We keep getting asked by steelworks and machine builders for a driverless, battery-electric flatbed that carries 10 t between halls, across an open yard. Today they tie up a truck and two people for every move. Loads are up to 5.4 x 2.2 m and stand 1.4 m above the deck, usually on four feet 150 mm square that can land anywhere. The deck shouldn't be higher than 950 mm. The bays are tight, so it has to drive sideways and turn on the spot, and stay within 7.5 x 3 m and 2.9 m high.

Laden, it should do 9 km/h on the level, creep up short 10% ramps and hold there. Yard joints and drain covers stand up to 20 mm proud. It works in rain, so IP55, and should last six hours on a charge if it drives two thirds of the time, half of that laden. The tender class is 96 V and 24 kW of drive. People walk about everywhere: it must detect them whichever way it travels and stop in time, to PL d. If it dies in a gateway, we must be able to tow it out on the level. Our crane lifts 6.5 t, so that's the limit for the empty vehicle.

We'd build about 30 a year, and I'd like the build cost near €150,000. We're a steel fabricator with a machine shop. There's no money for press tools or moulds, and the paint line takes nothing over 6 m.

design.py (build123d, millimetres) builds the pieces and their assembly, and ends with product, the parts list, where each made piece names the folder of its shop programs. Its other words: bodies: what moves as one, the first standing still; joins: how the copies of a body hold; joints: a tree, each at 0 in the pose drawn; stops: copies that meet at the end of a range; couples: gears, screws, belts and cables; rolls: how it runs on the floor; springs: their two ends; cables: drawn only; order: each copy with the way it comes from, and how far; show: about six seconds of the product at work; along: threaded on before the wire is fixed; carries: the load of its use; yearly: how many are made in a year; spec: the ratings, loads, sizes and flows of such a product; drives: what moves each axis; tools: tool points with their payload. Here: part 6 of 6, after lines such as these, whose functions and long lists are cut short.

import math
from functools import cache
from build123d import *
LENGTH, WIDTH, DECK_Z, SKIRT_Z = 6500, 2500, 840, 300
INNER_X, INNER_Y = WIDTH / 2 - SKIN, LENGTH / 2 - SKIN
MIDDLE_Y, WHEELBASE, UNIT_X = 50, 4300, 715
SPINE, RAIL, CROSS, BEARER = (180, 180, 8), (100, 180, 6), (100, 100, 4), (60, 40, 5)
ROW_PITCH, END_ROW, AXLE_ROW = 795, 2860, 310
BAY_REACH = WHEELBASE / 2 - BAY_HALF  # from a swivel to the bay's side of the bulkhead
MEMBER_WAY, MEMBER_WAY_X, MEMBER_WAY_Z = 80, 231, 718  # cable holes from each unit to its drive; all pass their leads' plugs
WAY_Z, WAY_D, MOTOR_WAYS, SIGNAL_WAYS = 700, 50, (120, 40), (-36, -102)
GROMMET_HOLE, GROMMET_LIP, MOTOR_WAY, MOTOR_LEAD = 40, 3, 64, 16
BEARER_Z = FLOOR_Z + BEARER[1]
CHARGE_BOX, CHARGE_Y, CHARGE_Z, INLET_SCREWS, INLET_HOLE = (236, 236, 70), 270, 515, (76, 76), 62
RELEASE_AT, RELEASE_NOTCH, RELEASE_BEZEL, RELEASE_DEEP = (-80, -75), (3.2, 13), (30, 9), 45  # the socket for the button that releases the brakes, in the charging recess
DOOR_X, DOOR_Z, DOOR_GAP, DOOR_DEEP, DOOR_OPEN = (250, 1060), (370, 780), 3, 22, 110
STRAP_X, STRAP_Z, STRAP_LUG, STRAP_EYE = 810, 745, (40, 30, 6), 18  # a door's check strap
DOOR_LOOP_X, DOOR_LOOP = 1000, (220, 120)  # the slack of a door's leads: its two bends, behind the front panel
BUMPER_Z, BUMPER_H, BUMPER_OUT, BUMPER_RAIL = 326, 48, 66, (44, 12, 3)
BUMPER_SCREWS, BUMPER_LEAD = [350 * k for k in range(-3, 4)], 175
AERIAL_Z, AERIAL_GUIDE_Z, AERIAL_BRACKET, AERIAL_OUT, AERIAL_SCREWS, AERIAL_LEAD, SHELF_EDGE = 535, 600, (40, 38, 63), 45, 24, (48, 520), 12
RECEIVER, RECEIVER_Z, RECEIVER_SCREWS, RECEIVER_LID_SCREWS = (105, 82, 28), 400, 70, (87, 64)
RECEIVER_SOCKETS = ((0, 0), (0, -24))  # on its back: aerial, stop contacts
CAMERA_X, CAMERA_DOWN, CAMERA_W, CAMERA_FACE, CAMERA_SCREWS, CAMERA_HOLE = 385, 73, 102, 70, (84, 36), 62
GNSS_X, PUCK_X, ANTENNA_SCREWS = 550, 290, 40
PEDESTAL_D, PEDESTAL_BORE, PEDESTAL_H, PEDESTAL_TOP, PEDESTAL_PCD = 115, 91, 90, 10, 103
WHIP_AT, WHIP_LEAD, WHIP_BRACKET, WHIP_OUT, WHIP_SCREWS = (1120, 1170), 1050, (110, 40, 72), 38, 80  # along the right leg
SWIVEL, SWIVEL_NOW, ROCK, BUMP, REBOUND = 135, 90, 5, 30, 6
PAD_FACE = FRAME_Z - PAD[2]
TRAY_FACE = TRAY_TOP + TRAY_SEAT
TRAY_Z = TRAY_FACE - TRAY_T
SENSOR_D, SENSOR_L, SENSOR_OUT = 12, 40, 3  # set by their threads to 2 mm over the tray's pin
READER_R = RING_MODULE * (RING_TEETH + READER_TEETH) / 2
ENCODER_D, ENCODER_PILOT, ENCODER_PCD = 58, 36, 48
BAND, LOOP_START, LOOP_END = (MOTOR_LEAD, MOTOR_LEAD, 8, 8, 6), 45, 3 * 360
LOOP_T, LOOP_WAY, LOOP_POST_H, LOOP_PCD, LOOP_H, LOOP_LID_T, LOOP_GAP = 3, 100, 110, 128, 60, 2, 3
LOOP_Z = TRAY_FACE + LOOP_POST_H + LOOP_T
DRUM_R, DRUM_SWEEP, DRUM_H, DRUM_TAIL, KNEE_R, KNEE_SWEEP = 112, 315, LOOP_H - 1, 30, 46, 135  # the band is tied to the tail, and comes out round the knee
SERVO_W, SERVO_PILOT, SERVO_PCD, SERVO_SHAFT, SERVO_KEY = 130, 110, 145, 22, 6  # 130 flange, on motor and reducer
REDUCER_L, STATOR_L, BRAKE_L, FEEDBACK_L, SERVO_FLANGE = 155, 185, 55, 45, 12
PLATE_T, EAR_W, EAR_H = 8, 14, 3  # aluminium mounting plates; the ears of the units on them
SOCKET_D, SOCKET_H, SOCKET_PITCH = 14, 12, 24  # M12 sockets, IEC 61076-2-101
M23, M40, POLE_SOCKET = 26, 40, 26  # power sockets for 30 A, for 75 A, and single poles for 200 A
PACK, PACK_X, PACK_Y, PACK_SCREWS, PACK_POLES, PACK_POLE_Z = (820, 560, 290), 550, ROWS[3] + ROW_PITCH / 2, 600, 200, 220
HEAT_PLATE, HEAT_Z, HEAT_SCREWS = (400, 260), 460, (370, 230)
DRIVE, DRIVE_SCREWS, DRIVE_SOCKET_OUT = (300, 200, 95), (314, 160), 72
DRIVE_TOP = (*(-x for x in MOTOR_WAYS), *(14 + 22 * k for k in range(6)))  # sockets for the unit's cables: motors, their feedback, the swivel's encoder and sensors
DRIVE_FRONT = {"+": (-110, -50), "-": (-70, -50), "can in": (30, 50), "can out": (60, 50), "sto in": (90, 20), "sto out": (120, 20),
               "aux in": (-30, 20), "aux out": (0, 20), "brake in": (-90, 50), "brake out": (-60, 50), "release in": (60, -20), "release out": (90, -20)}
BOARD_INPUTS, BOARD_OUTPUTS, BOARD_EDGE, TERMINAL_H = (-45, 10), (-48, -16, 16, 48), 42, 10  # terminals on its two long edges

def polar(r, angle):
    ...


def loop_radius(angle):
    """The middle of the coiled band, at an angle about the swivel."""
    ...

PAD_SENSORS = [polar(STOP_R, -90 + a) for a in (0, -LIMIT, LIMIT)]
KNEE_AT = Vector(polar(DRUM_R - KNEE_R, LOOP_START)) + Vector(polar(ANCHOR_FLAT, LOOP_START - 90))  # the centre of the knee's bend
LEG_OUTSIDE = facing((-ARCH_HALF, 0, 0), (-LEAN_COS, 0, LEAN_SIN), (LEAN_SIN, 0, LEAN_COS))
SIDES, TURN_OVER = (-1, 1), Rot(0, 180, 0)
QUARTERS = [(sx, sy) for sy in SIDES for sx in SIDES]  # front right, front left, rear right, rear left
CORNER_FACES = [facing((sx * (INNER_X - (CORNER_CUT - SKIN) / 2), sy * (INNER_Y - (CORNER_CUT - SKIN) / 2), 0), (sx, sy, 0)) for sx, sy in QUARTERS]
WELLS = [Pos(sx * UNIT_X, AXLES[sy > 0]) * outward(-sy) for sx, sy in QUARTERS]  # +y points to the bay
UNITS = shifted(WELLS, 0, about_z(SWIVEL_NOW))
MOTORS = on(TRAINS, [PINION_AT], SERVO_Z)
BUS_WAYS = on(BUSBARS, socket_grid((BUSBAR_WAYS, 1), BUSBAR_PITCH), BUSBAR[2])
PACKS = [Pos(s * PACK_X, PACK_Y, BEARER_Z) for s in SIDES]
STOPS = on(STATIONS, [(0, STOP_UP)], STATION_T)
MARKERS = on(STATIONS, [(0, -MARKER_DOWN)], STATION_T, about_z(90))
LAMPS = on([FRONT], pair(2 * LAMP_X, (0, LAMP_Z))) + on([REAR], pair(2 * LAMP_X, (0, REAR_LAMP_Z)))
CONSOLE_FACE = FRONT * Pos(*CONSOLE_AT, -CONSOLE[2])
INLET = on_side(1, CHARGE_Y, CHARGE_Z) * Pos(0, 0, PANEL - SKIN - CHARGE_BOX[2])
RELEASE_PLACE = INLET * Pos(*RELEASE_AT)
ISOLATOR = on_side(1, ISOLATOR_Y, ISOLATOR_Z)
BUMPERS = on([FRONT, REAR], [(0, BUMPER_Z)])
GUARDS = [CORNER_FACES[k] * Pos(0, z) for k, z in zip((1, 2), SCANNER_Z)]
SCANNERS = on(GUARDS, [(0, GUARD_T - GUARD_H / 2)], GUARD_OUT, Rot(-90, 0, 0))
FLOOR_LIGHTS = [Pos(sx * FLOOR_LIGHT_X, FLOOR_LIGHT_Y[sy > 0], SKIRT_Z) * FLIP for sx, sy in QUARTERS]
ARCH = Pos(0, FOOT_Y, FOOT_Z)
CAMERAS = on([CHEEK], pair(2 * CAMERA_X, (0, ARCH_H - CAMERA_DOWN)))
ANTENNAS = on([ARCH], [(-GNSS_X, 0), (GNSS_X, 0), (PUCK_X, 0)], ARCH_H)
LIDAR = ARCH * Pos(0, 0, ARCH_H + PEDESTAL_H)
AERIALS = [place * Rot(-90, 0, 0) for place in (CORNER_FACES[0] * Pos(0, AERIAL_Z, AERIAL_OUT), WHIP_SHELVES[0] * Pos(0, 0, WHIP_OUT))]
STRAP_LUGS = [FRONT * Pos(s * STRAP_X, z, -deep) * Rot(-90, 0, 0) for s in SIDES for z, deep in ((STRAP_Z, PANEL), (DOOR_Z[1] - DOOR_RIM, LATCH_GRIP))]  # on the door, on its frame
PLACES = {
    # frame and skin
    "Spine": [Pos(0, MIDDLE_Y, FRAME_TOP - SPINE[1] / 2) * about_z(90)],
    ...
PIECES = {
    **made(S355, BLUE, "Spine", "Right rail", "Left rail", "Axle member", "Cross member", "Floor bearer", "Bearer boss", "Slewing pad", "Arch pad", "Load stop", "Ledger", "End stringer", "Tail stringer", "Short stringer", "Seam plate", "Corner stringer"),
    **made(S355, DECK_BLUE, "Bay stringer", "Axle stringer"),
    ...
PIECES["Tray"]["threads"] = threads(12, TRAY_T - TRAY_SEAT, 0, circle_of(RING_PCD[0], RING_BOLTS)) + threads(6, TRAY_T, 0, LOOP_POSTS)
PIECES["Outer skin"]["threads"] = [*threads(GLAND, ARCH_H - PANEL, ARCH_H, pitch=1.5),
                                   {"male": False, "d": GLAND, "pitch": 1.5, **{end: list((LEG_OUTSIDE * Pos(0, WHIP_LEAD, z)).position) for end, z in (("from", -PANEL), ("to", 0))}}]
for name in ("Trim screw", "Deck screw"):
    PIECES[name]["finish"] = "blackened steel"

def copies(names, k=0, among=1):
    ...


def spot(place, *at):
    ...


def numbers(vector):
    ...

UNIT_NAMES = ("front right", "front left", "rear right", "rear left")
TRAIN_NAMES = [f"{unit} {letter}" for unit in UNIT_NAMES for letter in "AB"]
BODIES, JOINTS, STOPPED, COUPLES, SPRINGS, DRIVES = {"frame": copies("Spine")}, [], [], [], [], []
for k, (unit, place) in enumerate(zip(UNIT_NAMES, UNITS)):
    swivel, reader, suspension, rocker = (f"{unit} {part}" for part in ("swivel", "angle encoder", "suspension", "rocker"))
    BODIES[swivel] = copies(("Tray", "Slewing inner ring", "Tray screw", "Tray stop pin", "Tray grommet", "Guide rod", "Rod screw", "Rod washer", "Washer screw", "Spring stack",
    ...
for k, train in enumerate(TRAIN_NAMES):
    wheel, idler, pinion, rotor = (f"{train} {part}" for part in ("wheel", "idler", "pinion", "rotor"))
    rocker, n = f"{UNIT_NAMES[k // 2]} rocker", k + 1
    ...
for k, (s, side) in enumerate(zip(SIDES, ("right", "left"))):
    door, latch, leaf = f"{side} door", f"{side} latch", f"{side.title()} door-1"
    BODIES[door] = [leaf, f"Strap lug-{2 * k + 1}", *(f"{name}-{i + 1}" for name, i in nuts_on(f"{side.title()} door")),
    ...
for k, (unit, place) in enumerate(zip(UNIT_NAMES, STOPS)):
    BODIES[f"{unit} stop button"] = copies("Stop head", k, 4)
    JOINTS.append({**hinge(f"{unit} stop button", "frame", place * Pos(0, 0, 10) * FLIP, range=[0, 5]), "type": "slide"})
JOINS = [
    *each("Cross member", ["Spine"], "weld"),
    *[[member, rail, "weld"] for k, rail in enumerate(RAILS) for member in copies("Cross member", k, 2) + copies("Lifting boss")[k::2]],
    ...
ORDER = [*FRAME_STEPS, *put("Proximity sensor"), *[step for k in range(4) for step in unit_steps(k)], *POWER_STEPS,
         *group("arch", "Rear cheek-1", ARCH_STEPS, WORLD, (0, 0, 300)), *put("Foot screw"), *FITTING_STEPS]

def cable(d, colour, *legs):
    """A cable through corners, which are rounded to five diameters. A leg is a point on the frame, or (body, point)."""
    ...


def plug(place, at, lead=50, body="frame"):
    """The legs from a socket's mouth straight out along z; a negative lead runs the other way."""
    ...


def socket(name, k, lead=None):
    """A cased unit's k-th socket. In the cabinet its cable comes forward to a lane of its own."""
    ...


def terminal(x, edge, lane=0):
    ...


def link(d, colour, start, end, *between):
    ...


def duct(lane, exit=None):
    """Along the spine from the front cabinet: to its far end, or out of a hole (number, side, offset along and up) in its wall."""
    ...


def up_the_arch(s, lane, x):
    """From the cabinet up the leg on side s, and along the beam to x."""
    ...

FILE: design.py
def unit_cables(k):
    """Power and feedback of both motors, the swivel's encoder and its three sensors, each to a socket on top of the unit's drive."""
    well, unit, swivel, rocker = WELLS[k], UNITS[k], f"{UNIT_NAMES[k]} swivel", f"{UNIT_NAMES[k]} rocker"
    drop, past = BAY_REACH + PLATE_T + DRIVE_SOCKET_OUT, AXLE_ROW + RAIL[0] / 2
    to_drive = lambda x, y, port: [spot(well, x, y, WAY_Z), spot(well, x, drop, WAY_Z), spot(well, -DRIVE_TOP[port], drop, HEAT_Z + DRIVE[1] / 2 + SOCKET_H)]

    band_y = KNEE_AT.Y - KNEE_R - MOTOR_LEAD / 2  # along the drum's tail

    def coiled(port, colour, start, riser, way):
        """Up through the tray to the drum's tail, round its knee and the coil, and through the axle member and the bulkhead."""
        d, z = BAND[port], LOOP_Z + sum(BAND[:port]) + BAND[port] / 2
        into_line = [(KNEE_AT.X - DRUM_TAIL - d, band_y, z)] if riser[1] != band_y else []
        inner = cable(d, colour, *start, *[(swivel, spot(well, *p)) for p in ((*riser, TRAY_Z - 55), (*riser, z), *into_line, (KNEE_AT.X, band_y, z))])
        on_knee = lambda angle: spot(well, *(KNEE_AT + Vector(*polar(KNEE_R + MOTOR_LEAD / 2, angle), z)))
        on_coil = lambda angle: spot(well, *polar(loop_radius(angle), angle), z)
        point = lambda body, at, angle: [body, [round(v, 1) for v in at(angle)], numbers((at(angle + 1) - at(angle - 1)).normalized())]
        knee = [point(swivel, on_knee, a) for a in range(LOOP_START - KNEE_SWEEP + 45, LOOP_START + 1, 45)]
        coil = [point("frame", on_coil, a) for a in range(LOOP_START + 45, LOOP_END, 45)]
        outer = cable(d, colour, spot(well, MEMBER_WAY_X, 0, z), spot(well, MEMBER_WAY_X, past + 10 + 3 * d, z), *to_drive(way, past + 25 + 10 * d, port))
        return {**inner, "through": inner["through"] + knee + coil + outer["through"]}

    cables, top, back = [], SERVO_W / 2, -STATOR_L - BRAKE_L - FEEDBACK_L / 2
    for n, motor in enumerate(reversed(MOTORS[2 * k:2 * k + 2])):
        cables.append(coiled(n, "orange", plug(motor, (0, top + M40 / 2 + 10, 65 - STATOR_L), 80, rocker), (-12 - 17 * n, band_y), MOTOR_WAYS[n]))
        feedback = [(rocker, spot(motor, *p)) for p in ((0, top + 16, back), (0, top + 70, back), (-35, top + 70, -100))]
        cables.append(coiled(2 + n, "green", feedback, (-35 + 7 * n, 8 + 14 * n), SIGNAL_WAYS[0] + 10 - 10 * n))
    reader = [(swivel, spot(unit, 0, y - READER_R, TRAY_FACE - 40)) for y in (ENCODER_D / 2 + SOCKET_H, 90)]
    cables.append(coiled(4, "violet", reader, (-20, -32), SIGNAL_WAYS[0] - 10))
    under = LOOP_Z - LOOP_T - 5  # the sensors' leads run under the loop plate, and leave the cassette under the band
    for n, (at, bends, lane) in enumerate(zip(PAD_SENSORS, ([(175, -95)], [(0, 165)], []), (0, 2, 1))):
        x, way = MEMBER_WAY_X + 2 - 6 * lane, SIGNAL_WAYS[1] + 8 * (n - 1)
        path = [at, *bends, (x, 30 * lane), (x, past + 50 - 8 * lane), (way, past + 130 - 8 * lane)]
        cables.append(cable(5, "grey", spot(well, *at, PAD_FACE - SENSOR_OUT + SENSOR_L), *[spot(well, *p, under) for p in path], *to_drive(way, past + 190, 7 - n)))
    return cables


def drive_socket(k, which, lead=70):
    return plug(PLACES["Servo drive"][k], (*DRIVE_FRONT[which], DRIVE[2] + SOCKET_H), lead)


def bus(way, z):
    """From a lug on the minus busbar up to the height z."""
    lug = BUS_WAYS[way]
    bend = spot(lug, 0, 115, 8)
    return [spot(lug, 0, 45, 8), bend, Vector(bend.X, bend.Y, z)]


def pack_pole(k, x, lead, out=25):
    return [spot(PACKS[k], x, -PACK[1] / 2 - out - y, PACK_POLE_Z) for y in (0, lead)]


def between_packs(x, z):
    return [(x, PACK_Y - PACK[1] / 2 - 110, z), (x, PACK_Y + PACK[1] / 2 + 80, z)]


def to_door(s, z):
    """The loop beside a door's hinge, which pays out as the door opens."""
    return [(s * DOOR_LOOP_X, deep - INNER_Y, z) for deep in DOOR_LOOP]


# 96 V, 280 A rated: two 48 V packs in series > main fuse, 315 A > isolator > contactor > branch fuses (70 mm2, d 15). Minus returns by the busbar.
#   Both poles float against the frame. Branch fuses, 100 A > each of the four drives, 70 A rated (16 mm2, d 9, single-pole plugs of 200 A).
#   The drives together draw 300 A at most, so peak torque is there up to 1 m/s; a stop from full speed feeds 580 A back, for under 2 s.
#   The contactor's supply side > control fuse, 15 A > converter, 7 A: the controls are alive before the contactor closes, and after a stop.
#   Inlet > charge contactor > charge fuse, 160 A > isolator > main fuse > packs, 120 A (35 mm2, d 12). The open inlet is dead.
#   Drive > each of its two motors, 40 A rated and 120 A peak (10 mm2, d 16, M40 plugs). The green cable carries that motor's encoder and its brake, 24 V 1.2 A.
#   Swivel encoders and proximity sensors end at the inputs of their unit's drive.
# 24 V controls, 12 A: converter, 15 A > diode module > distributor (M23 plug) > computer, receiver, switch, router, vehicle controller, safety controller, output board
#   and the drives' logic; no way takes over 2.5 A (M12 plugs, 4 A). Switch > lidar, cameras and touchscreen, with their power.
#   Output board > front lamps, rear lamps, marker lamps and floor lights, 2.5 A in all.
# 24 V brakes, 9.6 A: converter, 15 A > brake relay > drives > brakes (2.5 mm2, d 7, L-coded M12 plugs of 16 A). Without this supply the brakes close.
# Brake release, 9.6 A for an hour: standby battery, 15 A > release relay > the drives' release inputs, which reach the brakes through diodes, past the drives' electronics (2.5 mm2, d 7).
#   The button on the plug-in lead closes the relay from that battery for as long as it is held, with packs, converter and controllers dead. The vehicle is then towed on the level
#   by hoist rings in its lifting bosses (3 kN laden), and its units are swivelled by their tyres. While the relay's feedback is open, the safety controller keeps the torque off.
#   The standby battery feeds nothing else; it is charged from the diode module with 2 A.
# CANopen: safety controller > vehicle controller > drives > the packs' BMS. The safety controller reads safe wheel speeds and swivel angles there,
#   limits the speed and switches the scanners' fields by them. One scanner guards front and left, the other rear and right. A laden stop from 2.9 m/s takes 3.2 m,
#   and a field reaches 0.5 m further: crabbing, its far corner is 6.52 m along the side and 3.7 m out, 7.5 m of the scanner's 8.4; straight ahead it is 4.5 m away.
# Stop circuit: four buttons, two edges, two scanners and the remote receiver's two stop contacts > safety controller > safe stop 1 of each drive: the motors brake, and the brakes close at standstill.
#   After 2 s, or at once if the speed doesn't fall, it takes the torque off and drops the brake relay and the main contactor (coils 0.2 and 0.5 A, both with feedback).
# Charging: the inlet's plug switch and pilot > safety controller. While a plug is in, main contactor, torque and brake supply stay off.
#   Only then, and only while the BMS allows it and no stop button is pressed, it closes the charge contactor (coil 0.3 A).
#   The charger's 24 V > the inlet's auxiliary contacts > diode module: the controls wake and close that contactor even if a pack has cut off (2.5 mm2, d 7).
#   The converter cuts out under 90 V, so a parked vehicle doesn't drain its packs' reserve.
BUS_HIGH, LANE_Z = 600, (510, 540)
RED_BLACK = ("black", "red")
CABLES = [c for k in range(4) for c in unit_cables(k)]
CABLES += [
    link(15, "red", pack_pole(0, PACK_POLES, 90), pack_pole(1, -PACK_POLES, 90)),
    link(15, "black", pack_pole(0, -PACK_POLES, 170), bus(4, BUS_HIGH)),
    link(15, "red", pack_pole(1, PACK_POLES, 90), socket("Main fuse", 0, 150)),
    link(15, "red", socket("Main fuse", 1, 185), plug(ISOLATOR, (0, 14, -55), -90), (1105, 20, BUS_HIGH)),
    link(15, "red", plug(ISOLATOR, (0, -14, -55), -140), socket("Main contactor", 4, 110), (1075, -100, 520)),
    link(15, "red", socket("Main contactor", 0, 150), socket("Branch fuses", 4, 175)),
    link(12, "red", socket("Main contactor", 3, 200), socket("Charge fuse", 0, 225)),
    link(12, "red", socket("Charge fuse", 1, 95), socket("Charge contactor", 0, 70)),
    link(12, "red", socket("Charge contactor", 2, 130), plug(INLET, (-15, 0, -35), -70), (1074, 40, CHARGE_Z + 30)),
    link(12, "black", bus(6, BUS_HIGH + 30), plug(INLET, (15, 0, -35), -120), (1024, 0, BUS_HIGH + 30)),
    link(6, "red", socket("Main contactor", 2, 50), socket("Control fuse", 1, 85)),
    link(6, "red", socket("Control fuse", 0, 90), socket("Converter", 1, 70)),
    link(6, "black", bus(5, 490), socket("Converter", 0, 70)),
    link(7, "red", socket("Converter", 3, 95), socket("Brake relay", 2, 80)),
    link(7, "grey", socket("Converter", 2, 130), socket("Diode module", 3, 140)),
    link(7, "grey", plug(INLET, (0, 20, -20), -70), socket("Diode module", 1, 230), (1089, 40, CHARGE_Z + 60), (1000, -120, BUS_HIGH + 43)),
    link(6, "grey", socket("Diode module", 2, 75), socket("Standby battery", 0, 55)),
    link(7, "red", socket("Standby battery", 1, 100), socket("Release relay", 0, 125)),
    link(5, "yellow", plug(RELEASE_PLACE, (0, 0, -RELEASE_DEEP), -70), socket("Release relay", 3, 60), (1030, 0, CHARGE_Z - 17)),
]
for k in range(4):
    for pole, z in enumerate(LANE_Z):
        end = drive_socket(k, "-+"[pole])
        start = socket("Branch fuses", k, z - BEARER_Z - 70) if pole else bus(k, z)
        CABLES.append(link(9, RED_BLACK[pole], start, end, *(between_packs(QUARTERS[k][0] * 40, z) if k > 1 else []), Vector(end[1][1].X, end[1][1].Y, z)))
CHAINS = (("can", "violet", socket("Vehicle controller", 2), duct(3, (0, 1, 11, 0))), ("sto", "yellow", socket("Safety controller", 2), duct(4, (0, 1, 0, 0))),
          ("aux", "grey", socket("Distributor", 8), duct(6, (0, 1, -11, 0))), ("brake", "red", socket("Brake relay", 0, 140), []), ("release", "blue", socket("Release relay", 2, 160), []))
for n, (kind, colour, source, way) in enumerate(CHAINS):
    CABLES += [link(7, colour, source, drive_socket(1, f"{kind} in"), *way),
               link(7, colour, drive_socket(1, f"{kind} out", 100), drive_socket(0, f"{kind} in", 100)),
               link(7, colour, drive_socket(0, f"{kind} out"), drive_socket(2, f"{kind} in"), *between_packs(-100, BUS_HIGH + 12 * n)),
               link(7, colour, drive_socket(2, f"{kind} out", 100), drive_socket(3, f"{kind} in", 100))]
bms = lambda k, s: pack_pole(k, s * PACK_POLES / 2, 50, SOCKET_H)
SUPPLIED = ("Navigation computer", "Satellite receiver", "Ethernet switch", "Radio router", "Vehicle controller", "Safety controller")
through_wall = lambda place, *points: [spot(place, *p) for p in points]
LEAD_X, LEAD_Z = AERIAL_LEAD
CABLES += [
    link(6, "violet", drive_socket(3, "can out"), bms(1, -1), *reversed(between_packs(100, BUS_HIGH))),
    link(6, "violet", bms(1, 1), bms(0, 1)),
    link(9, "grey", socket("Distributor", 0), socket("Diode module", 0, 160), *duct(2, (1, 1, -10, 0))),
    link(6, "yellow", socket("Safety controller", 11), socket("Main contactor", 1, 120), *duct(5, (1, 1, 10, 0))),
    link(5, "yellow", socket("Safety controller", 12), socket("Brake relay", 1, 165), *duct(15, (1, 1, -6, 12))),
    link(5, "yellow", socket("Safety controller", 13), socket("Charge contactor", 1, 180), *duct(16, (1, 1, 6, 12))),
    link(5, "yellow", socket("Safety controller", 14), plug(INLET, (0, -20, -20), -70), *duct(17, (1, 1, 0, -12)), (1000, -250, WAY_Z - 12), (1089, 40, CHARGE_Z - 20)),
    link(5, "yellow", socket("Safety controller", 17), socket("Release relay", 1, 190), *duct(18, (1, 1, 0, 3))),
    link(6, "violet", socket("Safety controller", 15), socket("Vehicle controller", 7)),
    *[link(5, "grey", socket("Distributor", k + 1), socket(name, 0)) for k, name in enumerate(SUPPLIED)],
    link(6, "grey", socket("Distributor", 7), terminal(BOARD_INPUTS[0], 1)),
    link(6, "grey", socket("Vehicle controller", 3), terminal(BOARD_INPUTS[1], 1)),
    link(5, "grey", socket("Navigation computer", 2), socket("Satellite receiver", 1)),
    *[link(6, "green", socket("Ethernet switch", k), socket(name, 1)) for k, name in ((1, "Navigation computer"), (2, "Vehicle controller"), (3, "Radio router"), (8, "Safety controller"))],
    # arch
    link(6, "green", socket("Ethernet switch", 4), [spot(LIDAR, 0, 0, -PEDESTAL_TOP - SOCKET_H)], *up_the_arch(1, 0, 0)),
    *[link(6, "green", socket("Ethernet switch", 5 + k), [spot(CAMERAS[k], 0, 0, -50 - SOCKET_H)], *up_the_arch(s, 3, s * CAMERA_X)) for k, s in enumerate(SIDES)],
    *[link(5, "black", socket("Satellite receiver", 2 + k), [spot(ANTENNAS[k], 0, 0, -SOCKET_H)], *up_the_arch(s, -1, s * GNSS_X)) for k, s in enumerate(SIDES)],
    link(5, "black", socket("Radio router", 2), [spot(ANTENNAS[2], 0, 0, -SOCKET_H)], *up_the_arch(1, 1, PUCK_X)),
    link(4, "black", socket("Radio router", 3), [spot(AERIALS[1], 0, 0, -12), *through_wall(ARCH * LEG_OUTSIDE, (0, WHIP_LEAD, 36), (0, WHIP_LEAD, -50))], *up_the_arch(-1, 0, None)[:2]),
    # corners and bumpers
    link(3, "black", [spot(AERIALS[0], 0, 0, -12), *through_wall(CORNER_FACES[0], (0, AERIAL_Z - 45, AERIAL_OUT), (LEAD_X - 1.5, LEAD_Z, AERIAL_OUT), (LEAD_X - 1.5, LEAD_Z, -60))], plug(PLACES["Remote receiver"][0], (*RECEIVER_SOCKETS[0], -SOCKET_H), -50)),
    link(5, "yellow", socket("Safety controller", 16), plug(PLACES["Remote receiver"][0], (*RECEIVER_SOCKETS[1], -SOCKET_H), -110)),
    link(3, "black", socket("Vehicle controller", 5), through_wall(CORNER_FACES[0], (RECEIVER[0] / 2, RECEIVER_Z + 10, 14), (72, RECEIVER_Z + 10, 14), (72, LEAD_Z - 40, 30), (LEAD_X + 1.5, LEAD_Z, 42), (LEAD_X + 1.5, LEAD_Z, -90))),
    *[link(5, "yellow", socket("Safety controller", 9 + k), [*through_wall(SCANNERS[k], (0, 34 + SOCKET_H, 16), (0, 60, 16)), *through_wall(GUARDS[k], (0, 0, 34), (0, 0, -70))], *(duct(7) if k else [])) for k in (0, 1)],
    *[link(5, "yellow", socket("Safety controller", 7 + k), plug(BUMPERS[k], (BUMPER_LEAD, 0, BUMPER_RAIL[2] + 2.5), -80), *(duct(8) if k else [])) for k in (0, 1)],
    *[link(6, "yellow", socket("Safety controller", 3 + k), plug(STOPS[k], (0, 0, -47), -70), *(duct(7 + k) if k > 1 else [])) for k in range(4)],
    # lamps
    *[link(5, "black", terminal(BOARD_OUTPUTS[0], -1, k), plug(LAMPS[k], (0, 0, -SOCKET_H), -50, f"{side} door"), *to_door(s, DOOR_Z[0])) for k, (s, side) in enumerate(zip(SIDES, ("right", "left")))],
    *[link(5, "black", terminal(BOARD_OUTPUTS[1], -1, k), plug(LAMPS[2 + k], (0, 0, -SOCKET_H), -60), *duct(11 + k)) for k in (0, 1)],
    *[link(4, "black", terminal(BOARD_OUTPUTS[2], -1, k), plug(MARKERS[k], (0, 0, -SOCKET_H), -90), *(duct(11 + k) if k > 1 else [])) for k in range(4)],
    *[link(4, "black", terminal(BOARD_OUTPUTS[3], -1, k), plug(FLOOR_LIGHTS[k], (0, 0, -SOCKET_H), -90), *(duct(k - 2, (2, QUARTERS[k][0], 0, 0)) if k > 1 else [])) for k in range(4)],
    # the doors' check straps, of coated wire rope, hang slack between their lugs
    *[cable(3, "black", (f"{side} door", spot(door, 0, STRAP_EYE, 0)), spot(door, 0, STRAP_EYE, -55), spot(door, 22, 90, -180), spot(frame, -22, 62, -197), spot(frame, 0, STRAP_EYE + 8, -72), spot(frame, 0, STRAP_EYE, 0))
      for side, door, frame in zip(("right", "left"), STRAP_LUGS[::2], STRAP_LUGS[1::2])],
    # console
    link(6, "green", socket("Ethernet switch", 7), plug(CONSOLE_FACE, (0, 0, -30 - SOCKET_H), -45, "right door"), *to_door(-1, DOOR_Z[1] - 60)),
    link(4, "grey", socket("Vehicle controller", 6), plug(PLACES["Loudspeaker"][0], (0, 0, -35), -80, "right door"), *to_door(-1, DOOR_Z[1] - 90)),
    *[link(3, "grey", socket("Vehicle controller", 4), plug(button, (0, 0, -34), -40, "right door"), *to_door(-1, DOOR_Z[0] + 10 + 4 * k)) for k, button in enumerate(PLACES["Push button"] + PLACES["Selector switch"])],
]


def all_units(**parts):
    return {f"{unit} {part}": to for unit in UNIT_NAMES for part, to in parts.items()}


SHOW = [
    {"light": True, "seconds": 0.2},
    {"move": {"roll": 1500}, "seconds": 1.5},
    {"move": all_units(swivel=-SWIVEL_NOW), "seconds": 1.2},
    {"move": all_units(suspension=24, rocker=3), "seconds": 0.5},
    {"move": all_units(suspension=0, rocker=0), "seconds": 0.5},
    {"move": all_units(swivel=0), "seconds": 1.2},
    {"move": {"roll": 0}, "seconds": 1.3},
]
DECK = copies(("Front deck panel", "Middle deck panel", "Rear left deck panel", "Rear right deck panel"))
PAYLOAD_KG = 10000

product = {
    "name": "Heavy-load flatbed AGV, 10 t",
    "yearly": 30,
    "pieces": PIECES,
    "bodies": BODIES,
    "joins": JOINS,
    "joints": JOINTS,
    "stops": STOPPED,
    "couples": COUPLES,
    "springs": SPRINGS,
    "drives": DRIVES,
    "tools": [{"on": "Middle deck panel-4", "at": [0, MIDDLE_Y, DECK_Z], "payload_kg": PAYLOAD_KG}],
    "rolls": {"along": [1, 0, 0], "wheels": [[f"{train} wheel", f"Tyre-{k + 1}"] for k, train in enumerate(TRAIN_NAMES)]},
    "carries": [{"on": DECK, "newtons": round(PAYLOAD_KG * 9.81)}],
    "cables": CABLES,
    "order": ORDER,
    "show": SHOW,
    # 31 kWh that can be drawn last 6 hours if it drives for two thirds of the time, half of that laden.
    "spec": {"size": [None, None, 2560], "grams": 5100000, "volts": 96, "watts": 24000, "ip": 55, "run_hours": 6},
}
